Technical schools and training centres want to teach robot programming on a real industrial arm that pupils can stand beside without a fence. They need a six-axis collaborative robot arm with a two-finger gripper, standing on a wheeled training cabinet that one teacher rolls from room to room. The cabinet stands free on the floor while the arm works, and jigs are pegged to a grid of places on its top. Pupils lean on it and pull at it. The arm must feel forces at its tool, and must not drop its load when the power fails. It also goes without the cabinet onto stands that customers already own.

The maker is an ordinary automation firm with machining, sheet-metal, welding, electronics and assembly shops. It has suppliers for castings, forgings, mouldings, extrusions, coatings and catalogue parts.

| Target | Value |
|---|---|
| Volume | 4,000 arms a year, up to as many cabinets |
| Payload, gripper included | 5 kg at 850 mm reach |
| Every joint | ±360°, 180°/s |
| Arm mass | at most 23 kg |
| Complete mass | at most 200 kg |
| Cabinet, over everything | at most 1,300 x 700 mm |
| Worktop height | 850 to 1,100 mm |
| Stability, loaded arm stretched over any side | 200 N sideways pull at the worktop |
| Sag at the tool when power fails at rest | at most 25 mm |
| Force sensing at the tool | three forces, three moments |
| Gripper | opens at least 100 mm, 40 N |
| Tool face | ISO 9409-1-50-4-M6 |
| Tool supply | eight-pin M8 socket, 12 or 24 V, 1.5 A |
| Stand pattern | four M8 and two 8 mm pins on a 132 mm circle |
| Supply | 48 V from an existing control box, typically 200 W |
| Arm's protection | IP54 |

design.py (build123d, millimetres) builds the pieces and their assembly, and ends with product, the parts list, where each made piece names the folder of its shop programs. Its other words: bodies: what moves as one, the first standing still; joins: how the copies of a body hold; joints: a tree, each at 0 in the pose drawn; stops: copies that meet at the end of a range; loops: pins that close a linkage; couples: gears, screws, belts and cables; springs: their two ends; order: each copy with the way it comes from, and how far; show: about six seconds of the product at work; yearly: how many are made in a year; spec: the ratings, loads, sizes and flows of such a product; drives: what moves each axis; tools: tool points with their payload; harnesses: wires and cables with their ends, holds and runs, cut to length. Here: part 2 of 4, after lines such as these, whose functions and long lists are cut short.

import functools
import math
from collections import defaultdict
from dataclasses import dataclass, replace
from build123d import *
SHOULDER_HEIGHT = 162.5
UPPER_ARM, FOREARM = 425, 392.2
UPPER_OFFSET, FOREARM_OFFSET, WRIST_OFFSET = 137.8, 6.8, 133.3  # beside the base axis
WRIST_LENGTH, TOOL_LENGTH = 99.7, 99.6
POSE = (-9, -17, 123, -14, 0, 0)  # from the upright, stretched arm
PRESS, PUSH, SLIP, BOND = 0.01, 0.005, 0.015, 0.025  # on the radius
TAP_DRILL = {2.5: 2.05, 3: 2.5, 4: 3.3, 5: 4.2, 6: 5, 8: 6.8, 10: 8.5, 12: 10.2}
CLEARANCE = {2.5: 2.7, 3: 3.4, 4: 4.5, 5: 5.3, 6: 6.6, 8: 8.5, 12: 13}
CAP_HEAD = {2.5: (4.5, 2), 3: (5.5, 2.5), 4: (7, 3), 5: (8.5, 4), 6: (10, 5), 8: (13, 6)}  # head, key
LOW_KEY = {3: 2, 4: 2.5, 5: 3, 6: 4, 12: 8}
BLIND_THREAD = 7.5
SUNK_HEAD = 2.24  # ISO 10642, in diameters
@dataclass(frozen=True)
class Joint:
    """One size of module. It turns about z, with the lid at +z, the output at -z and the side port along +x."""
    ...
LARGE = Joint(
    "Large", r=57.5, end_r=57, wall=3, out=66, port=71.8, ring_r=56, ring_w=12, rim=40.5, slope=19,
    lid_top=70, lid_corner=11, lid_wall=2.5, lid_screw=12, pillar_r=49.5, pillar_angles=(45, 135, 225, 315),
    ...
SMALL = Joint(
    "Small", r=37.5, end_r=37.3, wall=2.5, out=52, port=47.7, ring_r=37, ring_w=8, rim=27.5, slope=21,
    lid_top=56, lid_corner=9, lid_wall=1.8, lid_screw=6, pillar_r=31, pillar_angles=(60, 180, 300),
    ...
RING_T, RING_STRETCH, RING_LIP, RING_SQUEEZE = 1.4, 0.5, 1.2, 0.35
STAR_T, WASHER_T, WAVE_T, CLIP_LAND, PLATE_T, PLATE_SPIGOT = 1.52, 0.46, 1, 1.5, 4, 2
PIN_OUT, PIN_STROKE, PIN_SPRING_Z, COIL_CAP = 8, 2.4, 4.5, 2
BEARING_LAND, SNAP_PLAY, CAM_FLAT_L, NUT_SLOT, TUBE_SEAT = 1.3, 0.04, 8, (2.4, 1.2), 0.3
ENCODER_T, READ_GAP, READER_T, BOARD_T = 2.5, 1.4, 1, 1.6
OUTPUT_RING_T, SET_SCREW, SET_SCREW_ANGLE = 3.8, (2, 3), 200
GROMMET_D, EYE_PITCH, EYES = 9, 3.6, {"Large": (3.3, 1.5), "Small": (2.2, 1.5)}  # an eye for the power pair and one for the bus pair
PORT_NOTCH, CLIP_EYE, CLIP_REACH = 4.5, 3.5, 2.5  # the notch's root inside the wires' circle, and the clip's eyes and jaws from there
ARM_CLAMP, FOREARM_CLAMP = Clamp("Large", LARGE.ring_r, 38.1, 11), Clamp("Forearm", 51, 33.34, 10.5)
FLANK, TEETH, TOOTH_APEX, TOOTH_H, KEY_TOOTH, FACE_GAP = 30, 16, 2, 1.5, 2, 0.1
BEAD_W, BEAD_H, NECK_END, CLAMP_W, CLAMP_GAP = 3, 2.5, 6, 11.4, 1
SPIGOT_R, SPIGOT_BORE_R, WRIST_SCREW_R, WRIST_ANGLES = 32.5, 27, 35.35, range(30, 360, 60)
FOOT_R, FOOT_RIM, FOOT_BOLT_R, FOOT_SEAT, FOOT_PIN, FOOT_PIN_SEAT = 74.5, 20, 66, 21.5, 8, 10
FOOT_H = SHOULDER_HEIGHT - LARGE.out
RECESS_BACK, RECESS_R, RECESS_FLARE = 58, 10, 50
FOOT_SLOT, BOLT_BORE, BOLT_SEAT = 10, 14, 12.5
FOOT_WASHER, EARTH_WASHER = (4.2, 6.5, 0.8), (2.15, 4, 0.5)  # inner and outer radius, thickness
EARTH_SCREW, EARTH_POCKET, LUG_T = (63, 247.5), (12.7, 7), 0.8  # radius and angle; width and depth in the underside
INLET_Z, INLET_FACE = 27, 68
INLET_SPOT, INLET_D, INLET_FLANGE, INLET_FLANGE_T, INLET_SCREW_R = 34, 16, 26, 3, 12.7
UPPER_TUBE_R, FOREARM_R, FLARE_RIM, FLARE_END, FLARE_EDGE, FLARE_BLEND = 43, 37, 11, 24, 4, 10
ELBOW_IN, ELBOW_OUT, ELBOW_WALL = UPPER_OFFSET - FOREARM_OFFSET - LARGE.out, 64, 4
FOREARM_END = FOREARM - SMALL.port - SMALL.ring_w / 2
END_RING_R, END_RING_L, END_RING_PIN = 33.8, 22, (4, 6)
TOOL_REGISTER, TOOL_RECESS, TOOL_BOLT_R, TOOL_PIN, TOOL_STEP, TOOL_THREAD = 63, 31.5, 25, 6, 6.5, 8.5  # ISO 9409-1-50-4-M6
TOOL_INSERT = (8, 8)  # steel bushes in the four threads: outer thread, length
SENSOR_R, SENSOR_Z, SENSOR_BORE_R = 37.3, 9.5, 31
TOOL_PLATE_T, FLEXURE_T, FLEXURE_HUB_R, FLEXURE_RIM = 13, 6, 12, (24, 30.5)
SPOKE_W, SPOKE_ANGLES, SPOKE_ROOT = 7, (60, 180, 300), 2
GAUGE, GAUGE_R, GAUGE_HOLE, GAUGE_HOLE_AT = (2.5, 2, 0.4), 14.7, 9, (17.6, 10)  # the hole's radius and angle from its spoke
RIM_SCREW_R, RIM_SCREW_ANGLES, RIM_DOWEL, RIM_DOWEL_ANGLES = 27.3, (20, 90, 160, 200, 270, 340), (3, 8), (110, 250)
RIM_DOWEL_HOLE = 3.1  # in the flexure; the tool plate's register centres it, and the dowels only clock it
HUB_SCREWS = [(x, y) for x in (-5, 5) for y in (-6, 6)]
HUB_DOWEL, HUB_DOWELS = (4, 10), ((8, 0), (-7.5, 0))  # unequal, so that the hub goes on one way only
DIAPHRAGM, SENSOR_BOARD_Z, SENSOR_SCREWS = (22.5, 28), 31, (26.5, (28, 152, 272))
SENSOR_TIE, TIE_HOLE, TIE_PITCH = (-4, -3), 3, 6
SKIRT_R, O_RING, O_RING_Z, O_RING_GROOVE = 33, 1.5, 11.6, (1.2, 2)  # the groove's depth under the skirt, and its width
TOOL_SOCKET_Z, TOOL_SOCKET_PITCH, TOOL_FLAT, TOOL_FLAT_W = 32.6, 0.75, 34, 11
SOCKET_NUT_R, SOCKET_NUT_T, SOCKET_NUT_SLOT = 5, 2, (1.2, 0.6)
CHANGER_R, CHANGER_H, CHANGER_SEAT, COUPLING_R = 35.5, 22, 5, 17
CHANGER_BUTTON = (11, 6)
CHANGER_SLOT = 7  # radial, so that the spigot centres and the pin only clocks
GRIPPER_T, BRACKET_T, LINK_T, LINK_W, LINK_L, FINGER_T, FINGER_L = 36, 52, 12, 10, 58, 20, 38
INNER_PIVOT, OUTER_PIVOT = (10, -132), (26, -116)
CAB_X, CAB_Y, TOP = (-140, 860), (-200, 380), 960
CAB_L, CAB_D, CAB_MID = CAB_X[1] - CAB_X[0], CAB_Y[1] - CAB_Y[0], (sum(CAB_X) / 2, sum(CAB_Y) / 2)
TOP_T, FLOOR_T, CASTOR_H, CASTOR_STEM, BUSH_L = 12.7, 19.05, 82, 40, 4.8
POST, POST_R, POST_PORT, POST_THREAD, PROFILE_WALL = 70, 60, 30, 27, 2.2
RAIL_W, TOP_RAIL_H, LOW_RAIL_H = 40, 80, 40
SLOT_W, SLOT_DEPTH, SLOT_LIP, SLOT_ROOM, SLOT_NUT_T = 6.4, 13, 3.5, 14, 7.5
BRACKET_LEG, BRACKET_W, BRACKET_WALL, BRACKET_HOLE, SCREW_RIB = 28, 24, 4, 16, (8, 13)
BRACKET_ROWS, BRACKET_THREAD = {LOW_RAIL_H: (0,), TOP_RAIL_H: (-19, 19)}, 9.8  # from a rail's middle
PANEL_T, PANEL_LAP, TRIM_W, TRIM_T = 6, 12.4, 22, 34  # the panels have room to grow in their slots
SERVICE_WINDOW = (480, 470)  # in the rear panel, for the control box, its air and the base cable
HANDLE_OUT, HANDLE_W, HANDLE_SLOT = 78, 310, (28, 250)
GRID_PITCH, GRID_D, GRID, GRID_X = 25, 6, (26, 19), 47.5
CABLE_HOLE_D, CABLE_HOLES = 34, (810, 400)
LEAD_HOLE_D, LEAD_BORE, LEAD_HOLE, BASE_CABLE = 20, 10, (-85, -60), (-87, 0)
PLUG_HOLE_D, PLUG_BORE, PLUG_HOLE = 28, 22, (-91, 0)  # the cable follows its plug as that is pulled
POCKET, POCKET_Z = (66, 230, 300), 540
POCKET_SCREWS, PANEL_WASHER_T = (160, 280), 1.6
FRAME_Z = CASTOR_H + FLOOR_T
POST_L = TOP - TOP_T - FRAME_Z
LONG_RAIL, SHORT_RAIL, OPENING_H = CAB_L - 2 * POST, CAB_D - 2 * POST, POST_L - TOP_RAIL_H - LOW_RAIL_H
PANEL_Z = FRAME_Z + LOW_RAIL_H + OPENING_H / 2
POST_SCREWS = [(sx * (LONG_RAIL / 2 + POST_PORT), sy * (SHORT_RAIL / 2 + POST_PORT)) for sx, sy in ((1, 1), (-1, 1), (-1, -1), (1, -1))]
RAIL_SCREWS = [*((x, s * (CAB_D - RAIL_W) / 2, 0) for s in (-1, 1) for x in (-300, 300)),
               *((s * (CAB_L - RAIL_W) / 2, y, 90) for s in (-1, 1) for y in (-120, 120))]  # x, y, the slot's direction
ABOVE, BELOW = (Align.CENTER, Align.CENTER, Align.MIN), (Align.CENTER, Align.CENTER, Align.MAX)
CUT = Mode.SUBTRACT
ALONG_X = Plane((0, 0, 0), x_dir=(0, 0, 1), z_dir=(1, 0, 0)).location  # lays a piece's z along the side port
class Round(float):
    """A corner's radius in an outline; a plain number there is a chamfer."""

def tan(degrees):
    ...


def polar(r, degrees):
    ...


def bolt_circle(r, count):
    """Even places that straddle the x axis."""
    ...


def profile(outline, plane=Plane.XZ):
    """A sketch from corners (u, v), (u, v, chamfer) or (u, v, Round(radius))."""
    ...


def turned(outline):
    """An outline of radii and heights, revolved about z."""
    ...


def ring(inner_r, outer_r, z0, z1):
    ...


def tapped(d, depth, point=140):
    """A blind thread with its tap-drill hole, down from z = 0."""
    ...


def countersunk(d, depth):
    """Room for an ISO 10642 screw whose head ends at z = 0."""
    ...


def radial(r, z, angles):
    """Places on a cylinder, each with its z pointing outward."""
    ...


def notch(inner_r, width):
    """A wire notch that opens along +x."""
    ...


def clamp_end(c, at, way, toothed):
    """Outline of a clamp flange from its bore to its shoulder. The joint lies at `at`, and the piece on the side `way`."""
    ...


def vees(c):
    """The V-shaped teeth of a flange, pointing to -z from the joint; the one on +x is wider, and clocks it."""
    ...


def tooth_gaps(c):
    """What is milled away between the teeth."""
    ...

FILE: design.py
def make_clutch_spring(j):
    """Three turns of four waves, crest to crest, as fitted."""
    inner, outer, pitch = j.brake_r + 0.5, j.clutch[0] - 0.5, j.clutch_h / 3
    wide, high = polar(inner, 45)[1], pitch - 0.4
    with BuildPart() as part:
        add(ring(inner, outer, 0, j.clutch_h))
        for row in range(4):
            for angle in range(45 * (row % 2), 360, 90):
                across = Plane((0, 0, row * pitch), x_dir=(0, 0, 1), z_dir=(*polar(1, angle), 0))
                extrude(profile([(high, 0), (0, wide), (-high, 0), (0, -wide)], across), outer + 1, mode=CUT)
    return part.part


def set_screw_places(j):
    """Where the set screws' tips bear on the motor shaft and on the cable tube."""
    return radial(j.spigot_r - PUSH, j.tube_bearing_z - 1.3, [SET_SCREW_ANGLE]) + radial(j.tube_r - PUSH / 2, j.output_ring_z + 2.2, [SET_SCREW_ANGLE])


def make_motor_encoder_ring(j):
    """Its hub stands on the rear bearing's inner ring, and carries the cable tube's bearing."""
    low, face, hub, seat = j.rear_z + j.bearing[1], j.motor_ring_z + ENCODER_T, j.shaft_r + 2.5, j.tube_bearing[0] - PRESS / 2
    with BuildPart() as part:
        revolve(profile([(j.spigot_r, low, 0.3), (hub, low, 2.5 - BEARING_LAND), (hub, j.motor_ring_z), (j.encoder_r, j.motor_ring_z), (j.encoder_r, face),
                         (seat, face, 0.3), (seat, j.tube_bearing_z), (j.spigot_r, j.tube_bearing_z)]), Axis.Z)
        with Locations(set_screw_places(j)[0] * Pos(0, 0, -1)):
            Cylinder(SET_SCREW[0] / 2, j.encoder_r, align=ABOVE, mode=CUT)
    return part.part


def make_output_encoder_ring(j):
    """Its neck stands on the tube bearing's inner ring, which sets the gap to the reader."""
    low, top, neck = j.motor_ring_z + ENCODER_T, j.output_ring_z + OUTPUT_RING_T, j.tube_r + 0.8
    with BuildPart() as part:
        revolve(profile([(j.tube_r, low, 0.2), (neck, low), (neck, j.output_ring_z), (j.encoder_r, j.output_ring_z), (j.encoder_r, top, 0.3), (j.tube_r, top)]), Axis.Z)
        with Locations(set_screw_places(j)[1] * Pos(0, 0, -1)):
            Cylinder(SET_SCREW[0] / 2, j.encoder_r, align=ABOVE, mode=CUT)
    return part.part


def make_circlip(j):
    """It thins from its back toward the two lugs."""
    groove, thickness, back, lug, hole = j.circlip
    with BuildPart() as part:
        with BuildSketch():
            with Locations((-0.2 * back, 0)):
                Circle(groove + 0.8 * back)
            Rectangle(groove + lug, 6 * hole, align=(Align.MIN, Align.CENTER))
            Circle(groove + lug, mode=Mode.INTERSECT)
            Circle(groove, mode=CUT)
            Rectangle(2 * groove, 2 * hole, align=(Align.MIN, Align.CENTER), mode=CUT)
            with Locations(*[polar(groove + lug / 2, s * math.degrees(math.asin(2 * hole / (groove + lug / 2)))) for s in (-1, 1)]):
                Circle(hole / 2, mode=CUT)
        extrude(amount=thickness)
    return part.part


def make_solenoid(j):
    """Tubular, with a threaded nose that guides the pin. Its leads leave the middle of its back, clear of the encoder rings wherever the thread stops."""
    (size, height, nose), guide, bore, low = j.coil, j.pin_d / 2 + 0.03, j.pin_d + 0.05, -PLATE_T - PLATE_SPIGOT
    with BuildPart() as part:
        revolve(profile([(guide, low), (nose / 2, low, 0.5), (nose / 2, 0), (size / 2, 0), (size / 2, height, 0.5), (0, height),
                         (0, height - COIL_CAP), (bore, height - COIL_CAP), (bore, 1), (guide, 1)]), Axis.Z)
        with Locations((0, size / 2, height), (0, -size / 2, height)):
            Box(size, 1, 6, mode=CUT)
    return part.part


def make_brake_pin(j):
    """Its tip is square, so that an arm of the star wheel can't throw it back."""
    r, collar, top = j.pin_d / 2, 1 + PIN_STROKE, j.coil[1] - COIL_CAP
    return turned([(0, -PIN_OUT), (r, -PIN_OUT, 0.1), (r, collar), (2 * r, collar), (2 * r, top), (r + 0.5, top), (r + 0.5, PIN_SPRING_Z), (0, PIN_SPRING_Z)])


def make_brake_spring(j):
    # A coil, drawn as a sleeve
    outer = j.pin_d / 2 + 0.3
    return ring(outer - j.pin_d / 12, outer, 0, j.coil[1] - COIL_CAP - PIN_SPRING_Z)


def make_pillar(length, stud, depth):
    """Hexagon standoff, M3 male and female."""
    with BuildPart() as part:
        with BuildSketch():
            RegularPolygon(2.5, 6, major_radius=False, rotation=30)
        extrude(amount=length)
        Cylinder(1.5, stud, align=BELOW)
        with Locations((0, 0, length)):
            Cylinder(1.5, depth, align=BELOW, mode=CUT)
    return part.part


def eyes(j):
    """For each pair, its place beside the middle of grommet or clip, and its eye's radius."""
    return {pair: (side * EYE_PITCH / 2, size / 2) for pair, side, size in zip(("power", "bus"), (1, -1), EYES[j.name])}


def make_grommet(j):
    # Its slits are drawn shut
    waist = GROMMET_D / 2
    with BuildPart() as part:
        revolve(profile([(0, -1), (waist + 0.8, -1, 0.5), (waist + 0.8, 0), (waist, 0), (waist, BOARD_T),
                         (waist + 0.8, BOARD_T), (waist + 0.8, BOARD_T + 1, 0.5), (0, BOARD_T + 1)]), Axis.Z)
        for x, bore in eyes(j).values():
            with Locations((x, 0)):
                Cylinder(bore, GROMMET_D, mode=CUT)
    return part.part


def make_tube_bush(j):
    """The wires slide and twist in it, on their way from the cable tube to their slack loop. It goes in before they are threaded."""
    bore, waist, rim = j.tube_r - 3, j.tube_r - 1.5 + 2 * PRESS, j.tube_r + 0.5
    return turned([(bore, -1.5, Round(1.4)), (rim, -1.5, 0.5), (rim, 0), (waist, 0), (waist, 6, 0.5), (bore, 6, 0.5)])


def make_edge_clip(j):
    """Pushed over the drive board's edge in the port's notch, once the plugs have passed there; each eye holds one pair."""
    # The eyes open to take the wires, and are drawn shut
    with BuildPart() as part:
        with BuildSketch(Plane.XY.offset(-1)):
            Rectangle(CLIP_EYE + CLIP_REACH, 4, align=(Align.MAX, Align.CENTER))
            for y, bore in eyes(j).values():
                with Locations((0, y)):
                    Circle(bore + 1)
                    Circle(bore, mode=CUT)
        extrude(amount=BOARD_T + 2)
        with Locations((-CLIP_EYE, 0, BOARD_T / 2)):
            Box(CLIP_REACH, 4, BOARD_T - 0.06, align=(Align.MAX, Align.CENTER, Align.CENTER), mode=CUT)
    return part.part


# ================================================================ foot, tubes, elbow
def foot_outline():
    c = ARM_CLAMP
    return [(55, 0, 1), (FOOT_R, 0, 0.5), (FOOT_R, FOOT_RIM), (c.ring_r, FOOT_H - NECK_END), *clamp_end(c, FOOT_H, -1, False)[::-1],
            (c.bore_r, 84), (48, 72)]


def recess_outline():
    """A bolt's recess in the foot, opening along +x."""
    apex, mouth = RECESS_BACK + RECESS_R - RECESS_R / math.sin(math.radians(RECESS_FLARE)), FOOT_R + 12
    half = (mouth - apex) * tan(RECESS_FLARE)
    return [(mouth, half), (apex, 0, Round(RECESS_R)), (mouth, -half)]


def inlet_place():
    return radial(INLET_FACE, INLET_Z, [180])[0]


def earth_place():
    """On the floor of the earth screw's pocket, with z out of it and x toward the foot's hollow."""
    return Rot(0, 0, EARTH_SCREW[1]) * Pos(EARTH_SCREW[0], 0, EARTH_POCKET[1]) * Rot(0, 180, 0)


def pin_slot():
    """It lies along the line between the pins, and so takes up the error of their pitch."""
    with BuildSketch() as sketch:
        with Locations((0, -FOOT_BOLT_R)):
            SlotOverall(FOOT_SLOT, FOOT_PIN + 2 * SLIP, rotation=90)
    return sketch.sketch


def make_foot():
    """Four sunk M8 bolts on a 132 circle, and a hole and a slot for two 8 mm pins. The seats of bolts, socket and earth screw stay bare."""
    with BuildPart() as part:
        revolve(profile(foot_outline()), Axis.Z)
        with BuildSketch(Plane.XY.offset(FOOT_SEAT)):
            with PolarLocations(0, 4, 45):
                add(profile(recess_outline(), Plane.XY))
        extrude(amount=FOOT_H, mode=CUT)
        with PolarLocations(FOOT_BOLT_R, 4, 45):
            Cylinder(CLEARANCE[8] / 2, FOOT_SEAT, align=ABOVE, mode=CUT)
            with Locations((0, 0, BOLT_SEAT)):
                Cylinder(BOLT_BORE / 2, FOOT_SEAT - BOLT_SEAT, align=ABOVE, mode=CUT)
        with Locations((0, FOOT_BOLT_R)):
            Cylinder(FOOT_PIN / 2 + SLIP, FOOT_PIN_SEAT, align=ABOVE, mode=CUT)
        extrude(pin_slot(), FOOT_PIN_SEAT, mode=CUT)
        mouths = part.faces().sort_by(Axis.Z)[0].inner_wires()
        chamfer([e for x, y in bolt_circle(FOOT_BOLT_R, 2) for e in mouths.sort_by_distance((x, y, 0))[0].edges()], 0.4)
        with BuildSketch(earth_place()):
            SlotCenterPoint((EARTH_POCKET[0], 0), (0, 0), EARTH_POCKET[0])
        extrude(amount=EARTH_POCKET[1], mode=CUT)
        with Locations(earth_place()):
            add(tapped(4, BLIND_THREAD), mode=CUT)
        with Locations(inlet_place()):
            Cylinder(INLET_SPOT / 2, 10, align=ABOVE, mode=CUT)
            Cylinder(INLET_D / 2, 20, align=BELOW, mode=CUT)
            with Locations(*bolt_circle(INLET_SCREW_R, 4)):
                add(tapped(3, BLIND_THREAD), mode=CUT)
        with Locations((0, 0, FOOT_H)):
            add(vees(ARM_CLAMP), mode=CUT)
    return part.part


def flare(c, tube_r, at, way):
    """A tube's end from its bore, over teeth, bead and shoulder, down to the tube."""
    rim = c.ring_r - 0.4
    return [*clamp_end(c, at, way, True), (rim, at + way * NECK_END), (rim, at + way * FLARE_RIM, Round(FLARE_EDGE)),
            (tube_r, at + way * FLARE_END, Round(FLARE_BLEND))]


def upper_tube_outline():
    return flare(ARM_CLAMP, UPPER_TUBE_R, LARGE.port, 1) + flare(ARM_CLAMP, UPPER_TUBE_R, UPPER_ARM - LARGE.port, -1)[::-1]


def make_upper_tube():
    with BuildPart() as part:
        revolve(profile(upper_tube_outline()), Axis.Z)
        with Locations(Pos(0, 0, LARGE.port), Pos(0, 0, UPPER_ARM - LARGE.port) * Rot(180, 0, 0)):
            add(tooth_gaps(ARM_CLAMP), mode=CUT)
    return part.part


def forearm_tube_outline():
    seat, floor = END_RING_R + 2 * BOND, FOREARM_END - END_RING_L
    return [*flare(FOREARM_CLAMP, FOREARM_R, ELBOW_OUT, 1), (FOREARM_R, FOREARM_END, 0.3), (seat, FOREARM_END, 0.3), (seat, floor), (FOREARM_CLAMP.bore_r, floor)]


def end_ring_pin(z):
    """The cross pin that clocks the wrist to the tube's wide tooth, and locks the bonded ring; the tube ends at z."""
    return radial(FOREARM_R, z - END_RING_L / 2, [90])[0]


def make_forearm_tube():
    with BuildPart() as part:
        revolve(profile(forearm_tube_outline()), Axis.Z)
        with Locations((0, 0, ELBOW_OUT)):
            add(tooth_gaps(FOREARM_CLAMP), mode=CUT)
        with Locations(end_ring_pin(FOREARM_END)):
            Cylinder(END_RING_PIN[0] / 2 - PRESS, 8, align=BELOW, mode=CUT)
    return part.part


def end_ring_outline():
    spigot = SPIGOT_R - 2 * SLIP
    return [(END_RING_R - 2.5, -END_RING_L, 0.5), (END_RING_R, -END_RING_L, 0.3), (END_RING_R, -0.2), (spigot, -0.2), (spigot, SMALL.ring_w, 0.5),
            (SPIGOT_BORE_R, SMALL.ring_w, 0.5), (SPIGOT_BORE_R, -1), (END_RING_R - 2.5, -6)]


def make_forearm_end_ring():
    """Bonded and pinned into the forearm tube; the first wrist joint is screwed to its spigot."""
    with BuildPart() as part:
        revolve(profile(end_ring_outline()), Axis.Z)
        with Locations(*radial(SPIGOT_R, SMALL.ring_w / 2, WRIST_ANGLES)):
            Cylinder(1.5, 7, align=BELOW, mode=CUT)
        with Locations(end_ring_pin(0)):
            Cylinder(END_RING_PIN[0] / 2 + SLIP, 8, align=BELOW, mode=CUT)
    return part.part


@functools.cache
def elbow_bend(wall):
    """A loft of circles that fan out about the crotch, from the elbow joint's ring to the forearm's."""
    z0, x1, r0, r1 = ELBOW_IN - NECK_END, ELBOW_OUT - NECK_END, ARM_CLAMP.ring_r - 0.4, FOREARM_CLAMP.ring_r - 0.4
    z0, x1, sections = z0 - 1, x1 - 1, []
    for angle in range(0, 91, 15):
        cos, sin = polar(1, angle)
        back, crotch = Vector(x1 - (x1 + r0) * cos, 0, z0 - (z0 + r1) * sin), Vector(x1 - (x1 - r0) * cos, 0, z0 - (z0 - r1) * sin)
        across = crotch - back
        with BuildSketch(Plane((back + crotch) / 2, x_dir=across, z_dir=Vector(0, 1, 0).cross(across))) as sketch:
            Circle(across.length / 2 - wall)
        sections.append(sketch.sketch.face())
    with BuildPart() as part:
        loft(sections)
    return part.part


ELBOW_ENDS = ((ARM_CLAMP, ELBOW_IN, Location()), (FOREARM_CLAMP, ELBOW_OUT, ALONG_X))


@functools.cache
def elbow_room():
    with BuildPart() as part:
        add(elbow_bend(ELBOW_WALL))
        for c, at, place in ELBOW_ENDS:
            split(bisect_by=Plane(place).offset(at - NECK_END - 7), keep=Keep.BOTTOM)
        for c, at, place in ELBOW_ENDS:
            with Locations(place * Pos(0, 0, at + 5)):
                Cylinder(c.bore_r, NECK_END + 14, align=BELOW)
    return part.part


def make_elbow_counterpart():
    with BuildPart() as part:
        add(elbow_bend(0))
        for c, at, place in ELBOW_ENDS:
            shoulder, rim = at - NECK_END, c.ring_r - 0.4
            with Locations(place):
                add(turned([(0, at - FACE_GAP), *clamp_end(c, at, -1, False)[1:], (rim, shoulder), (rim, shoulder - 1), (0, shoulder - 1)]))
        add(elbow_room(), mode=CUT)
        for c, at, place in ELBOW_ENDS:
            with Locations(place * Pos(0, 0, at)):
                add(vees(c), mode=CUT)
    return part.part


def make_base_socket():
    """Circular socket on a square flange, whose four screws clock its key; the base joint's two pairs and the earth lead plug into its back.
    Its metal shell takes the cable's screen from the plug's, and is joined to the leading earth contact."""
    r, nose, tip = INLET_D / 2 - 0.1, BASE_PLUG_SIZES[0], INLET_FLANGE_T + BASE_PLUG_SIZES[1]
    with BuildPart() as part:
        with BuildSketch():
            RectangleRounded(INLET_FLANGE, INLET_FLANGE, 4)
        extrude(amount=INLET_FLANGE_T)
        with Locations(*[(x, y, INLET_FLANGE_T) for x, y in bolt_circle(INLET_SCREW_R, 4)]):
            add(countersunk(3, INLET_FLANGE_T), mode=CUT)
        revolve(profile([(0, -17), (r, -17, 0.8), (r, 0), (nose, 0), (nose, tip, 0.5), (0, tip)]), Axis.Z)
    return part.part


def make_angled_plug(socket_r, seat, r, reach, tail_r, tail):
    """It goes over a socket along z; its cable leaves along +x."""
    with BuildPart() as part:
        revolve(profile([(socket_r, 0), (r, 0, 0.5), (r, reach + tail_r + 1.5, Round(r / 2)), (0, reach + tail_r + 1.5), (0, seat), (socket_r, seat)]), Axis.Z)
        with Locations(Pos(0, 0, reach) * Rot(0, 90, 0)):
            Cone(tail_r, tail_r - 1, tail, align=ABOVE)
    return part.part


# ================================================================ sensor flange
SENSOR_PORT = TOOL_LENGTH - SMALL.out


def sensor_body_outline():
    z0, z1, sleeve = SENSOR_PORT - SMALL.ring_w / 2, SENSOR_PORT + SMALL.ring_w / 2, SMALL.ring_r - RING_T
    low, high = DIAPHRAGM
    return [(SKIRT_R, SENSOR_Z, 0.8), (SENSOR_R, SENSOR_Z, 2), (SENSOR_R, z0, 0.3), (sleeve, z0), (sleeve, z1), (SPIGOT_R, z1, 0.3), (SPIGOT_R, z0 - 0.5),
            (SENSOR_BORE_R, z0 - 0.5), (SENSOR_BORE_R, high), (0, high), (0, low + 1), (FLEXURE_HUB_R + SLIP, low + 1), (FLEXURE_HUB_R + SLIP, low, 0.3), (SKIRT_R, low)]


def gauge_holes():
    return [polar(GAUGE_HOLE_AT[0], a + GAUGE_HOLE_AT[1]) for a in SPOKE_ANGLES]


def rim_dowels():
    return [polar(RIM_SCREW_R, a) for a in RIM_DOWEL_ANGLES]


def make_sensor_body():
    half = TOOL_FLAT_W / 2
    with BuildPart() as part:
        revolve(profile(sensor_body_outline()), Axis.Z)
        extrude(profile([(TOOL_FLAT, TOOL_SOCKET_Z - half), (TOOL_FLAT + 4, TOOL_SOCKET_Z - half - 4),
                         (TOOL_FLAT + 4, TOOL_SOCKET_Z + half + 4), (TOOL_FLAT, TOOL_SOCKET_Z + half)]), SENSOR_R, both=True, mode=CUT)
        with Locations(*radial(TOOL_FLAT, TOOL_SOCKET_Z, [0])):
            Cylinder(8 / 2, 4, align=BELOW, mode=CUT)
        with Locations(*radial(WRIST_SCREW_R, SENSOR_PORT, WRIST_ANGLES)):
            add(countersunk(3, 4), mode=CUT)
        with Locations(*[(x, y, DIAPHRAGM[1]) for x, y in HUB_SCREWS]):
            add(countersunk(4, 5), mode=CUT)
        with BuildSketch(Plane.XY.offset(DIAPHRAGM[0])):
            with Locations(*gauge_holes()):
                Circle(GAUGE_HOLE / 2)
            with Locations(*HUB_DOWELS):
                Circle(HUB_DOWEL[0] / 2 + 2 * PUSH)
            with Locations(*[polar(SENSOR_SCREWS[0], a) for a in SENSOR_SCREWS[1]]):
                Circle(2.5 / 2)
        extrude(amount=DIAPHRAGM[1] - DIAPHRAGM[0], mode=CUT)
    return part.part


def flexure_outline():
    top, hub, rim = TOOL_PLATE_T + FLEXURE_T, DIAPHRAGM[0] + 1, FLEXURE_RIM[1]
    return [(0, TOOL_PLATE_T), (rim, TOOL_PLATE_T, 0.4), (rim, top, 0.3), (FLEXURE_HUB_R, top), (FLEXURE_HUB_R, hub, 0.4), (0, hub)]


def flexure_windows(corner_r=SPOKE_ROOT):
    with BuildSketch() as sketch:
        Circle(FLEXURE_RIM[0])
        Circle(FLEXURE_HUB_R + 0.5, mode=CUT)
        with Locations(*[Rot(0, 0, a) * Pos(FLEXURE_RIM[1] / 2, 0) for a in SPOKE_ANGLES]):
            Rectangle(FLEXURE_RIM[1], SPOKE_W, mode=CUT)
        fillet([v for v in sketch.vertices() if abs(v.Y) > 0.01], corner_r)
    return sketch.sketch


def make_flexure():
    """The hub is screwed and dowelled to the body, and the rim to the tool plate. Each of the three spokes has two gauge bridges at its root,
    on its top and on its flank; these six signals give the three forces and the three moments."""
    with BuildPart() as part:
        revolve(profile(flexure_outline()), Axis.Z)
        with BuildSketch():
            add(flexure_windows())
            with Locations(*[polar(RIM_SCREW_R, a) for a in RIM_SCREW_ANGLES]):
                Circle(CLEARANCE[3] / 2)
            with Locations(*rim_dowels()):
                Circle(RIM_DOWEL_HOLE / 2)
            with Locations(*HUB_SCREWS):
                Circle(4 / 2)
            with Locations(*HUB_DOWELS):
                Circle(HUB_DOWEL[0] / 2 - PRESS)
        extrude(amount=DIAPHRAGM[1], mode=CUT)
    return part.part


def tool_plate_outline():
    pilot, top, neck = FLEXURE_RIM[1] + SLIP, TOOL_PLATE_T, SKIRT_R - 0.4
    root, low, high = SKIRT_R - O_RING_GROOVE[0], O_RING_Z - O_RING_GROOVE[1] / 2, O_RING_Z + O_RING_GROOVE[1] / 2
    return [(0, TOOL_STEP), (TOOL_RECESS / 2, TOOL_STEP), (TOOL_RECESS / 2, 0, 0.5), (TOOL_REGISTER / 2, 0, 0.8), (TOOL_REGISTER / 2, TOOL_STEP),
            (35, TOOL_STEP, 0.6), (35, SENSOR_Z - 0.4), (neck, SENSOR_Z - 0.4), (neck, low), (root, low), (root, high), (neck, high),
            (neck, top + 1.5, 0.3), (pilot, top + 1.5, 0.3), (pilot, top), (FLEXURE_RIM[0], top), (FLEXURE_RIM[0], top - 0.5), (0, top - 0.5)]


def make_tool_plate():
    """ISO 9409-1-50-4-M6."""
    with BuildPart() as part:
        revolve(profile(tool_plate_outline()), Axis.Z)
        with Locations(*[Pos(x, y) * Rot(180, 0, 0) for x, y in bolt_circle(TOOL_BOLT_R, 4)]):
            add(tapped(TOOL_INSERT[0], TOOL_THREAD), mode=CUT)
            Cone(TOOL_INSERT[0] / 2, TOOL_INSERT[0] / 2 + 0.5, 0.5, align=BELOW, mode=CUT)
        with Locations((TOOL_BOLT_R, 0)):
            Cylinder(TOOL_PIN / 2, 6, align=ABOVE, mode=CUT)
        with Locations(*[(*polar(RIM_SCREW_R, a), TOOL_PLATE_T) for a in RIM_SCREW_ANGLES]):
            add(tapped(3, BLIND_THREAD), mode=CUT)
        with Locations(*[(x, y, TOOL_PLATE_T) for x, y in rim_dowels()]):
            Cylinder(RIM_DOWEL[0] / 2 - PRESS, RIM_DOWEL[1] / 2, align=BELOW, mode=CUT)
    return part.part


def make_thread_insert():
    size, length = TOOL_INSERT
    return turned([(6 / 2, 0, 0.4), (size / 2, 0), (size / 2, length, 0.4), (6 / 2, length)])


def make_sensor_seal():
    """It closes the gap in which the tool plate floats."""
    with BuildPart() as part:
        Torus(SKIRT_R - O_RING_GROOVE[0] / 2, O_RING / 2)
    return part.part


def make_sensor_board():
    with BuildPart() as part:
        with BuildSketch():
            Circle(SENSOR_BORE_R - 0.7)
            add(notch(18, 12), mode=CUT)
            with Locations(*gauge_holes()):
                Circle(GAUGE_HOLE / 2, mode=CUT)
            with Locations(SENSOR_TIE):
                with GridLocations(TIE_PITCH, 0, 2, 1):
                    Circle(TIE_HOLE / 2, mode=CUT)
            with Locations(*[polar(SENSOR_SCREWS[0], a) for a in SENSOR_SCREWS[1]]):
                Circle(CLEARANCE[2.5] / 2, mode=CUT)
        extrude(amount=BOARD_T)
    return part.part


def make_strain_gauge():
    with BuildPart() as part:
        Box(*GAUGE, align=ABOVE)
    return part.part


def make_tool_socket():
    """IEC 61076-2-104, M8 with eight pins. It is screwed in until its key leads the plug's cable away from the wrist, and locked there by its ring nut."""
    return turned([(0, -4), (4, -4, 0.4), (4, 10, 0.5), (0, 10)])


def make_tool_socket_nut():
    """It bears on the sensor body's flat, and has two slots for a peg socket."""
    with BuildPart() as part:
        revolve(profile([(4, 0), (SOCKET_NUT_R, 0), (SOCKET_NUT_R, SOCKET_NUT_T, 0.3), (4, SOCKET_NUT_T)]), Axis.Z)
        with Locations((0, 0, SOCKET_NUT_T)):
            Box(3 * SOCKET_NUT_R, *SOCKET_NUT_SLOT, align=BELOW, mode=CUT)
    return part.part


# ================================================================ changer and gripper, bought
def make_changer():
    """Its spigot, pin slot and bolts follow ISO 9409-1-50-4-M6."""
    with BuildPart() as part:
        revolve(profile([(0, 3), (TOOL_RECESS / 2 - SLIP, 3, 0.5), (TOOL_RECESS / 2 - SLIP, 0), (CHANGER_R, 0, 2), (CHANGER_R, -CHANGER_H, 2),
                         (COUPLING_R, -CHANGER_H, 0.5), (COUPLING_R, -8), (0, -8)]), Axis.Z)
        with Locations(*[(x, y, -CHANGER_SEAT) for x, y in bolt_circle(TOOL_BOLT_R, 4)]):
            Cylinder(CLEARANCE[6] / 2, CHANGER_SEAT, align=ABOVE, mode=CUT)
            Cylinder(5.5, CHANGER_H, align=BELOW, mode=CUT)
        with BuildSketch():
            with Locations((TOOL_BOLT_R, 0)):
                SlotOverall(CHANGER_SLOT, TOOL_PIN + 2 * SLIP)
        extrude(amount=-6.5, mode=CUT)
        with Locations(*radial(CHANGER_R - 5.5, -15, (90, 270))):
            Cylinder(CLEARANCE[5] / 2, 15, align=BELOW, mode=CUT)
            Cylinder(4.5, 8, align=ABOVE, mode=CUT)
        with Locations(*radial(CHANGER_R - 2, -11, [180])):
            Cone(5, 3.5, 10, align=ABOVE)
        with BuildSketch(*radial(CHANGER_R - 2, -CHANGER_H / 2, [115])):  # the latch's button
            SlotOverall(*CHANGER_BUTTON, rotation=90)
        extrude(amount=3.5)
    return part.part


def make_gripper_body():
    """Coupling, tilt bracket and the case of motor and lead screw."""
    with BuildPart() as part:
        extrude(profile([(-28, -40, Round(12)), (28, -40, Round(12)), (28, -85, Round(30)), (37.5, -105, Round(20)), (37.5, -141, Round(18)),
                         (-37.5, -141, Round(18)), (-37.5, -105, Round(20)), (-28, -85, Round(30))], Plane.YZ), GRIPPER_T / 2, both=True)
        fillet([e for f in part.faces().filter_by(Axis.X) for e in f.edges()], 4)
        extrude(profile([(-21, -CHANGER_H - 4), (21, -CHANGER_H - 4), (17, -76, Round(14)), (-17, -76, Round(14))], Plane.YZ), BRACKET_T / 2, both=True)
        with Locations(Pos(0, 0, -59) * Rot(0, 90, 0)):
            Cylinder(8, BRACKET_T + 3)
        revolve(profile([(0, -8.5), (COUPLING_R - SLIP, -8.5, 0.5), (COUPLING_R - SLIP, -CHANGER_H), (CHANGER_R - 1.5, -CHANGER_H),
                         (CHANGER_R - 1.5, -CHANGER_H - 6, 1), (0, -CHANGER_H - 6)]), Axis.Z)
        with Locations((0, 0, -104)):
            Box(LINK_T + 0.2, 90, 50, align=BELOW, mode=CUT)
        with Locations(*[Pos(0, s * y, z) * Rot(0, 90, 0) for s in (-1, 1) for y, z in (INNER_PIVOT, OUTER_PIVOT)]):
            Cylinder(2.03, FINGER_T + 1, mode=CUT)
        with Locations(*radial(COUPLING_R, -15, (90, 270))):
            Cylinder(5 / 2, 10, align=BELOW, mode=CUT)
    return part.part


def make_finger_link(hub_r):
    """It hangs from its pivot at the origin."""
    with BuildPart() as part:
        with BuildSketch(Plane.YZ):
            with Locations((0, -LINK_L / 2)):
                SlotCenterToCenter(LINK_L, LINK_W, rotation=90)
            Circle(hub_r)
        extrude(amount=LINK_T / 2, both=True)
        with Locations(*[Pos(0, 0, z) * Rot(0, 90, 0) for z in (0, -LINK_L)]):
            Cylinder(2, FINGER_T)
    return part.part


def make_fingertip():
    y, z = (outer - inner for outer, inner in zip(OUTER_PIVOT, INNER_PIVOT))
    with BuildPart() as part:
        extrude(profile([(-5.8, 4, Round(4)), (y - 2, z + 6, Round(4)), (y + 7, z + 4, Round(4)), (7, -12, Round(8)), (3, -FINGER_L, Round(3)),
                         (-5.8, -FINGER_L, Round(1))], Plane.YZ), FINGER_T / 2, both=True)
        with Locations((0, 0, -7)):
            Box(LINK_T + 0.2, 60, 40, align=ABOVE, mode=CUT)
        with Locations(Rot(0, 90, 0), Pos(0, y, z) * Rot(0, 90, 0)):
            Cylinder(2.03, FINGER_T, mode=CUT)
    return part.part


# ================================================================ cabinet
def post_section():
    """A quarter-round hollow with a panel slot in each flat side, a screw port on three webs, and a thick inner corner for the brackets' threads."""
    slot, w, reach = POST - RAIL_W / 2, PROFILE_WALL, POST - RAIL_W - BRACKET_HOLE + SCREW_RIB[1] / 2
    with BuildSketch() as sketch:
        add(profile([(0, 0, Round(2)), (POST, 0, Round(1.5)), (POST, POST, Round(POST_R)), (0, POST, Round(1.5))], Plane.XY))
        add(profile([(w, w), (POST - w, w), (POST - w, POST - w, Round(POST_R - w)), (w, POST - w)], Plane.XY), mode=CUT)
        with Locations((POST_PORT, POST_PORT)):
            Circle(9.5)
        add(profile([(2, 2), (reach, 2), (reach, SCREW_RIB[0], Round(1.5)), (SCREW_RIB[0], SCREW_RIB[0]), (SCREW_RIB[0], reach, Round(1.5)), (2, reach)], Plane.XY))
        for x, y in ((2, 2), (slot - 3, SLOT_DEPTH + 1), (SLOT_DEPTH + 1, slot - 3)):
            with Locations(((x + POST_PORT) / 2, (y + POST_PORT) / 2)):
                Rectangle(math.hypot(x - POST_PORT, y - POST_PORT), w, rotation=math.degrees(math.atan2(y - POST_PORT, x - POST_PORT)))
        with Locations(Pos(slot, 0), Pos(0, slot) * Rot(0, 0, -90)):
            Rectangle(SLOT_W + 2 * w, SLOT_DEPTH + w, align=(Align.CENTER, Align.MIN))
            Rectangle(SLOT_W, 2 * SLOT_DEPTH, mode=CUT)
        with Locations((POST_PORT, POST_PORT)):
            Circle(TAP_DRILL[12] / 2, mode=CUT)
    return sketch.sketch


def bracket_places():
    """On a post, in the corners between its flat sides and the rails; x runs along the post's side, and y along the rail."""
    heights = [middle + z for height, middle in ((LOW_RAIL_H, LOW_RAIL_H / 2), (TOP_RAIL_H, POST_L - TOP_RAIL_H / 2)) for z in BRACKET_ROWS[height]]
    sides = (Pos(POST - RAIL_W, 0) * Rot(0, 0, 180), Pos(0, POST - RAIL_W) * Rot(0, 0, -90) * Rot(180, 0, 0))
    return [Pos(0, 0, z) * side for side in sides for z in heights]


BRACKET_SCREWS = (Pos(BRACKET_HOLE, 0, 0) * Rot(-90, 0, 0), Pos(0, BRACKET_HOLE, 0) * Rot(0, 90, 0))  # into the post, into the rail


def make_corner_bracket():
    leg, wall = BRACKET_LEG, BRACKET_WALL
    with BuildPart() as part:
        extrude(profile([(0, 0, 1), (leg, 0), (leg, wall), (wall, leg), (0, leg)], Plane.XY), BRACKET_W / 2, both=True)
        extrude(profile([(wall, wall, Round(2)), (leg + 1, wall), (wall, leg + 1)], Plane.XY), BRACKET_W / 2 - 3, both=True, mode=CUT)
        with Locations(*BRACKET_SCREWS):
            Cylinder(6 / 2, wall, align=ABOVE, mode=CUT)
    return part.part


def make_post():
    with BuildPart() as part:
        extrude(post_section(), POST_L)
        with Locations((POST_PORT, POST_PORT, 0), (POST_PORT, POST_PORT, POST_L)):
            Cylinder(12 / 2, 2 * POST_THREAD, mode=CUT)
        with Locations(*[place * BRACKET_SCREWS[0] for place in bracket_places()]):
            add(tapped(5, BRACKET_THREAD, point=118), mode=CUT)
    return part.part


def rail_section(height):
    """A hollow with a T-slot above and below; the tall one has a web and a line along each side. Ribs behind the inner side, at -x, take the brackets' threads."""
    cells = round(height / RAIL_W)
    pitch = (height - 2 * SLOT_DEPTH - PROFILE_WALL) / cells
    corner = (RAIL_W - SLOT_ROOM) / 2 - 2 * PROFILE_WALL
    with BuildSketch() as sketch:
        RectangleRounded(RAIL_W, height, 2)
        with GridLocations(0, pitch, 1, cells):
            RectangleRounded(RAIL_W - 2 * PROFILE_WALL, pitch - PROFILE_WALL, 1.5, mode=CUT)
        with GridLocations(RAIL_W - 2 * PROFILE_WALL - corner, height - SLOT_DEPTH - PROFILE_WALL, 2, 2):
            RectangleRounded(corner, SLOT_DEPTH - PROFILE_WALL, 1, mode=CUT)
        with PolarLocations(height / 2, 2, 90):
            Rectangle(2 * SLOT_DEPTH, SLOT_W, mode=CUT)
            with Locations((-(SLOT_DEPTH + SLOT_LIP) / 2, 0)):
                Rectangle(SLOT_DEPTH - SLOT_LIP, SLOT_ROOM, mode=CUT)
        with Locations(*[((SCREW_RIB[0] + 1 - RAIL_W) / 2, y) for y in BRACKET_ROWS[height]]):
            RectangleRounded(SCREW_RIB[0] - 1, SCREW_RIB[1], 0.8)
        if cells > 1:
            with GridLocations(RAIL_W, 0, 2, 1):
                Circle(1, mode=CUT)
    return sketch.sketch


def extruded(section, length):
    with BuildPart() as part:
        extrude(section, length / 2, both=True)
    return part.part


def rail_threads(height, length):
    return [Pos(-RAIL_W / 2, y, s * (length / 2 - BRACKET_HOLE)) * Rot(0, -90, 0) for y in BRACKET_ROWS[height] for s in (-1, 1)]


def rail(height, length):
    with BuildPart() as part:
        extrude(rail_section(height), length / 2, both=True)
        with Locations(*rail_threads(height, length)):
            Cylinder(5 / 2, BRACKET_THREAD, align=BELOW, mode=CUT)
    return part.part

def make_long_top_rail():
    return rail(TOP_RAIL_H, LONG_RAIL)


def make_short_top_rail():
    return rail(TOP_RAIL_H, SHORT_RAIL)


def make_long_low_rail():
    return rail(LOW_RAIL_H, LONG_RAIL)


def make_short_low_rail():
    return rail(LOW_RAIL_H, SHORT_RAIL)


def trim_section():
    """The front panel's frame: a tongue for the frame's slot at -y, a groove for the panel at +y."""
    cell = (TRIM_T - SLOT_W) / 2 - 2 * PROFILE_WALL
    with BuildSketch() as sketch:
        RectangleRounded(TRIM_T, TRIM_W, 1.5, align=(Align.CENTER, Align.MIN))
        RectangleRounded(SLOT_W - 0.3, 2 * SLOT_LIP, 0.5)
        with Locations((0, TRIM_W)):
            Rectangle(SLOT_W, 2 * SLOT_DEPTH, mode=CUT)
        with Locations((0, TRIM_W / 2)):
            with GridLocations(TRIM_T - 2 * PROFILE_WALL - cell, 0, 2, 1):
                RectangleRounded(cell, TRIM_W - 2 * PROFILE_WALL, 1, mode=CUT)
        with Locations((0, (TRIM_W - SLOT_DEPTH) / 2)):
            RectangleRounded(SLOT_W, TRIM_W - SLOT_DEPTH - 2 * PROFILE_WALL, 1, mode=CUT)
    return sketch.sketch


def make_long_trim():
    return extruded(trim_section(), LONG_RAIL)


def make_upright_trim():
    return extruded(trim_section(), OPENING_H - 2 * TRIM_W)


def pocket_screws():
    return [(s * POCKET_SCREWS[0] / 2, POCKET_Z + POCKET_SCREWS[1] - PANEL_Z) for s in (-1, 1)]


def panel(width, height, holes=(), window=None):
    with BuildPart() as part:
        with BuildSketch():
            RectangleRounded(width + 2 * PANEL_LAP, height + 2 * PANEL_LAP, 2)
            if holes:
                with Locations(*holes):
                    Circle(CLEARANCE[6] / 2, mode=CUT)
            if window:
                RectangleRounded(*window, 20, mode=CUT)
        extrude(amount=PANEL_T / 2, both=True)
    return part.part


def make_front_panel():
    return panel(LONG_RAIL - 2 * TRIM_W, OPENING_H - 2 * TRIM_W)


def make_rear_panel():
    return panel(LONG_RAIL, OPENING_H, window=SERVICE_WINDOW)


def make_side_panel():
    return panel(SHORT_RAIL, OPENING_H, pocket_screws())


def floor_outline():
    with BuildSketch() as sketch:
        RectangleRounded(CAB_L + 10, CAB_D + 10, POST_R + 5)
        with Locations(*on_worktop([BASE_CABLE])):
            Circle(LEAD_HOLE_D / 2, mode=CUT)
    return sketch.sketch


def make_floor_plate():
    with BuildPart() as part:
        with BuildSketch():
            add(floor_outline())
            with Locations(*POST_SCREWS):
                Circle(CLEARANCE[12] / 2, mode=CUT)
            with Locations(*[p[:2] for p in RAIL_SCREWS]):
                Circle(CLEARANCE[6] / 2, mode=CUT)
        extrude(amount=FLOOR_T)
    return part.part


def on_worktop(points):
    """Places given from the base axis, seen from the worktop's middle."""
    return [(x - CAB_MID[0], y - CAB_MID[1]) for x, y in points]


def worktop_outline():
    """With a handle at each end, and the cable holes."""
    end, half = CAB_L / 2, HANDLE_W / 2
    with BuildSketch() as sketch:
        RectangleRounded(CAB_L + 10, CAB_D + 10, POST_R + 5)
        with PolarLocations(0, 2):
            add(profile([(end, -half - 25), (end + HANDLE_OUT, -half, Round(25)), (end + HANDLE_OUT, half, Round(25)), (end, half + 25)], Plane.XY))
        with PolarLocations(end + HANDLE_OUT / 2 - 4, 2):
            SlotOverall(HANDLE_SLOT[1], HANDLE_SLOT[0], rotation=90, mode=CUT)
        with GridLocations(*CABLE_HOLES, 2, 2):
            Circle(CABLE_HOLE_D / 2, mode=CUT)
        for place, size in ((LEAD_HOLE, LEAD_HOLE_D), (PLUG_HOLE, PLUG_HOLE_D)):
            with Locations(*on_worktop([place])):
                Circle(size / 2, mode=CUT)
    return sketch.sketch


def make_worktop():
    with BuildPart() as part:
        with BuildSketch():
            add(worktop_outline())
            with Locations(*on_worktop(bolt_circle(FOOT_BOLT_R, 4))):
                Circle(8 / 2, mode=CUT)
            with Locations(*on_worktop(bolt_circle(FOOT_BOLT_R, 2))):
                Circle(FOOT_PIN / 2 - PRESS, mode=CUT)
        extrude(amount=-TOP_T)
        for d, places in ((12, POST_SCREWS), (6, RAIL_SCREWS)):
            with Locations(*[p[:2] for p in places]):
                add(countersunk(d, TOP_T), mode=CUT)
        with Locations((GRID_X, 0)):
            with GridLocations(GRID_PITCH, GRID_PITCH, *GRID):
                Cylinder(GRID_D / 2, 3 * TOP_T, mode=CUT)
    return part.part


def make_castor():
    """Levelling castor: M12 stem on a hexagon for the spanner, swivel housing, and the foot wound up. The feet are wound down before the arm runs."""
    with BuildPart() as part:
        revolve(profile([(0, CASTOR_STEM), (6, CASTOR_STEM, 1), (6, -8), (30, -8), (36, -12, Round(3)), (36, -28, Round(10)), (24, -60), (0, -60)]), Axis.Z)
        with BuildSketch():
            RegularPolygon(46 / 2, 6, major_radius=False)
        extrude(amount=-8)
        extrude(profile([(0, -14), (36, -14, Round(8)), (50, -44, Round(8)), (46, -68, Round(8)), (20, -68, Round(4)), (0, -44)]), 19, both=True)
        with Locations((-12, 0, -54)):
            Cylinder(19, 20, align=BELOW)
        with Locations(Pos(36, 0, 25 - CASTOR_H) * Rot(90, 0, 0)):
            Cylinder(27, 26, mode=CUT)
            Cylinder(4, 40)
    return part.part


def make_castor_wheel():
    return turned([(4, -12.5), (25, -12.5, Round(3)), (25, 12.5, Round(3)), (4, 12.5)])


def make_cable_bush(hole, bore):
    r = hole / 2
    return turned([(bore / 2, -BUSH_L), (r + 0.3, -BUSH_L, 0.8), (r + 0.3, 0), (r + 2, 0), (r + 2, 2, Round(1)), (bore / 2, 2, Round(1))])


def make_slot_nut():
    with BuildPart() as part:
        Box(18, SLOT_ROOM - 1, SLOT_NUT_T, align=BELOW)
        Cylinder(6 / 2, SLOT_NUT_T, align=BELOW, mode=CUT)
    return part.part


def make_pocket():
    depth, width, height = POCKET
    with BuildPart() as part:
        extrude(profile([(0, 0), (depth, 0, Round(10)), (depth, height - 35), (0, height)]), width / 2, both=True)
        extrude(profile([(3, 3), (depth - 3, 3, Round(7)), (depth - 3, height), (3, height)]), width / 2 - 3, both=True, mode=CUT)
        with Locations(*[Pos(0, y, POCKET_SCREWS[1]) * Rot(0, 90, 0) for y, _ in pocket_screws()]):
            Cylinder(CLEARANCE[6] / 2, 8, mode=CUT)
    return part.part


# ================================================================ standard fasteners
def make_screw(standard, d, length):
    shank = [(0, -length), (d / 2, -length, d / 10)]
    if standard == "ISO4762":
        (head, key), top = CAP_HEAD[d], d
        outline = [*shank, (d / 2, 0), (head / 2, 0), (head / 2, top, d / 10), (0, top)]
    elif standard == "ISO7380":
        key, top = LOW_KEY[d], 0.55 * d
        outline = [*shank, (d / 2, 0), (0.95 * d, 0), (0.9 * d, 0.2 * d), (0.45 * d, top), (0, top)]
    else:
        key, top, head = LOW_KEY[d], 0, SUNK_HEAD * d
        outline = [*shank, (d / 2, (d - head) / 2), (head / 2, 0), (0, 0)]
    with BuildPart() as part:
        revolve(profile(outline), Axis.Z)
        with BuildSketch(Plane.XY.offset(top)):
            RegularPolygon(key / 2, 6, major_radius=False)
        extrude(amount=-0.4 * d, mode=CUT)
    return part.part


def make_set_screw(d, length):
    """Its tip stands on z = 0."""
    with BuildPart() as part:
        revolve(profile([(0, 0), (d / 2, 0, d / 4), (d / 2, length, d / 10), (0, length)]), Axis.Z)
        with BuildSketch(Plane.XY.offset(length)):
            RegularPolygon(0.9 / 2, 6, major_radius=False)
        extrude(amount=-0.6 * d, mode=CUT)
    return part.part


def make_dowel(d, length):
    return turned([(0, 0), (d / 2, 0, 0.5), (d / 2, length, 0.5), (0, length)])


def make_nut():
    with BuildPart() as part:
        with BuildSketch():
            RegularPolygon(5, 6, major_radius=False)
            Circle(6 / 2, mode=CUT)
        extrude(amount=5.2)
        add(turned([(3, 5.2), (4.7, 5.2), (4, 7), (3, 7)]))  # nylon insert
    return part.part


# ================================================================ where everything stands
TURN = Rot(0, 0, 180)
FLIP = Rot(180, 0, 0)
CABINET = Pos(*CAB_MID, 0)
FOOT = Pos(0, 0, TOP)
EARTH = FOOT * earth_place()
BASE_OUT = FOOT * Pos(0, 0, SHOULDER_HEIGHT)
BASE = BASE_OUT * Rot(0, 0, POSE[0] + 90)
SHOULDER_OUT = BASE * ALONG_X * Pos(0, 0, UPPER_OFFSET)
SHOULDER = SHOULDER_OUT * Rot(0, 0, POSE[1])
ELBOW = SHOULDER * Pos(UPPER_ARM, 0, 0) * TURN
ELBOW_OUTPUT = ELBOW * Rot(0, 0, 180 + POSE[2])
BEND = ELBOW_OUTPUT * Pos(0, 0, FOREARM_OFFSET - UPPER_OFFSET)
WRIST_1 = BEND * Pos(FOREARM, 0, 0) * Rot(0, 180, 0)
WRIST_1_OUT = WRIST_1 * Rot(0, 0, -POSE[3])
WRIST_2 = WRIST_1_OUT * Pos(0, 0, FOREARM_OFFSET - WRIST_OFFSET) * Rot(0, -90, 0) * FLIP
WRIST_2_OUT = WRIST_2 * Rot(0, 0, -POSE[4] - 90)
WRIST_3 = WRIST_2_OUT * Pos(0, 0, -WRIST_LENGTH) * Rot(0, -90, 0)
WRIST_3_OUT = WRIST_3 * Rot(0, 0, 180 - POSE[5])
TOOL = WRIST_3_OUT * Pos(0, 0, -TOOL_LENGTH)
GAUGES = [TOOL * Rot(0, 0, a) * face for a in SPOKE_ANGLES for face in (
    Pos(GAUGE_R, 0, TOOL_PLATE_T + FLEXURE_T), Pos(GAUGE_R, SPOKE_W / 2, TOOL_PLATE_T + FLEXURE_T / 2) * Rot(-90, 0, 0))]

places, bodies = defaultdict(list), defaultdict(list)
joins, joints, couples, drives, stops, springs, loops, order, harnesses = ([] for _ in range(9))


def put(piece, body, *spots):
    """Copies of a piece on a body; gives their names."""
    first = len(places[piece]) + 1
    places[piece] += spots
    names = [f"{piece}-{k}" for k in range(first, first + len(spots))]
    bodies[body] += names
    return names


def at(frame, x=0, y=0, z=0):
    return [round(v, 4) for v in (frame * Pos(x, y, z)).position]


def way(frame, x=0, y=0, z=0):
    return [round(v, 7) for v in (frame * Pos(x, y, z)).position - frame.position]


def step(copies, direction, travel):
    return {"put": copies, "from": direction, "travel": travel}


def join(first, second, how):
    joins.extend([a, second[0], how] for a in first)


def place_cabinet():
    up, down, body = [0, 0, 1], [0, 0, -1], "cabinet"
    along_x, along_y = Plane(origin=(0, 0, 0), x_dir=(0, 1, 0), z_dir=(1, 0, 0)).location, Rot(90, 0, 0)
    long_side, short_side = (CAB_D - RAIL_W) / 2, (CAB_L - RAIL_W) / 2

    def rails(level, z, nuts):
        """Four rails, each with its two slot nuts slid in from the ends."""
        found = put(f"Long {level} rail", body, *[side * Pos(0, long_side, z) * along_x for side in (CABINET * TURN, CABINET)])
        found += put(f"Short {level} rail", body, *[side * Pos(short_side, 0, z) * along_y for side in (CABINET * TURN, CABINET)])
        for k, name in enumerate(found):
            slid = [step(put("Slot nut", body, CABINET * Pos(x, y, 0) * Rot(0, 0, turn) * nuts), way(Rot(0, 0, turn), x=end), 150)
                    for end, (x, y, turn) in zip((-1, 1), RAIL_SCREWS[2 * k:2 * k + 2])]
            order.extend([{"group": name.lower(), "steps": [{"put": [name]}, *slid]}, step([f"@{name.lower()}"], up, 100)])

    floor, low_bush = put("Floor plate", body, CABINET * Pos(0, 0, CASTOR_H)), put("Cable bush", body, Pos(*BASE_CABLE, CASTOR_H) * FLIP)
    join(low_bush, floor, "press")
    order.extend([{"put": floor}, step(low_bush, down, 15)])
    rails("low", FRAME_Z + LOW_RAIL_H / 2, Pos(0, 0, FRAME_Z + SLOT_LIP) * FLIP)
    order.append(step(put("Button screw M6x30", body, *[CABINET * Pos(x, y, CASTOR_H) * FLIP for x, y, _ in RAIL_SCREWS]), down, 20))
    corners = [CABINET * Pos(x, y, 0) for x, y in POST_SCREWS]
    posts = [c * Rot(0, 0, 90 * k) * Pos(-POST_PORT, -POST_PORT, FRAME_Z) for k, c in enumerate(corners)]
    order.append(step(put("Post", body, *posts), up, 60))
    for castor in (c * Pos(0, 0, CASTOR_H) * Rot(0, 0, -20) for c in corners):
        order.append(step(put("Castor", body, castor) + put("Castor wheel", body, castor * Pos(36, 0, 25 - CASTOR_H) * Rot(90, 0, 0)), down, 40))
    front = CABINET * Pos(0, -long_side, PANEL_Z)
    order.append(step(put("Long trim", body, front * Pos(0, 0, -OPENING_H / 2) * along_x), up, POST_L))
    order.append(step(put("Upright trim", body, *[front * Rot(0, 0, a) * Pos(0, -LONG_RAIL / 2, 0) for a in (-90, 90)]), up, POST_L))
    sides = put("Side panel", body, *[CABINET * Pos(s * short_side, 0, PANEL_Z) * along_x for s in (-1, 1)])
    for piece, s in (("Front panel", -1), ("Rear panel", 1)):
        sides += put(piece, body, CABINET * Pos(0, s * long_side, PANEL_Z) * along_y)
    order.append(step(sides, up, POST_L))
    order.append(step(put("Long trim", body, front * Pos(0, 0, OPENING_H / 2) * along_x * TURN), up, 120))
    order.append(step(put("Pocket", body, CABINET * Pos(short_side + PANEL_T / 2, 0, POCKET_Z)), [1, 0, 0], 40))
    bolts = [CABINET * Pos(short_side, y, PANEL_Z + z) * Rot(0, 90, 0) for y, z in pocket_screws()]
    order.append(step(put("Button screw M6x20", body, *[b * Pos(0, 0, PANEL_T / 2 + 3) for b in bolts]), [1, 0, 0], 30))
    for piece, depth in (("Panel washer", 0), ("Nut M6", PANEL_WASHER_T)):
        order.append(step(put(piece, body, *[b * Pos(0, 0, -PANEL_T / 2 - depth) * FLIP for b in bolts]), [-1, 0, 0], 20))
    rails("top", TOP - TOP_T - TOP_RAIL_H / 2, Pos(0, 0, TOP - TOP_T - SLOT_LIP))
    for post in posts:
        for side in (bracket_places()[:3], bracket_places()[3:]):
            brackets = [post * place for place in side]
            order.append(step(put("Corner bracket", body, *brackets), way(brackets[0], *polar(1, 45)), 20))
            for screw in BRACKET_SCREWS:
                order.append(step(put("Button screw M5x12", body, *[b * screw * Pos(0, 0, BRACKET_WALL) for b in brackets]), way(brackets[0] * screw, z=1), 30))
    worktop = put("Worktop", body, CABINET * Pos(0, 0, TOP))
    screws = put("Sunk screw M12x35", body, *[c * Pos(0, 0, TOP) for c in corners])
    screws += put("Sunk screw M6x25", body, *[CABINET * Pos(x, y, TOP) for x, y, _ in RAIL_SCREWS])
    dowels = put("Foot dowel", body, *[FOOT * Pos(x, y, -12) for x, y in bolt_circle(FOOT_BOLT_R, 2)])
    bushes = put("Cable bush", body, Pos(*LEAD_HOLE, TOP)) + put("Plug bush", body, Pos(*PLUG_HOLE, TOP))
    seats = [FOOT * Pos(x, y, BOLT_SEAT) for x, y in bolt_circle(FOOT_BOLT_R, 4)]
    join(dowels + bushes, worktop, "press")
    order.extend([
        step(worktop, up, 30), step(screws, up, 45), step(dowels + bushes, up, 25),
        {"group": "foot", "steps": [{"put": put("Foot", body, FOOT)}, step(put("Earth washer", body, EARTH), down, 15),
                                    step(put("Button screw M4x8", body, EARTH * Pos(0, 0, EARTH_WASHER[2] + LUG_T)), down, 20)]}, step(["@foot"], up, 30),
        step(put("Foot washer", body, *seats), up, 100), step(put("Cap screw M8x25", body, *[seat * Pos(0, 0, FOOT_WASHER[2]) for seat in seats]), up, 100)])


@dataclass
class Module:
    """A joint as fitted: its housing's frame and body, its output's frame and body, and copies that others refer to."""
    name: str
    j: Joint
    housing: str
    frame: Location
    body: str
    out_frame: Location
    out_body: str
    carries_housing: bool  # base and shoulder stand on their outputs
    board: str = ""
    clip: str = ""
    grommet: str = ""


def sized_piece(j, piece):
    return f"Large {piece}" if j is LARGE else piece.capitalize()
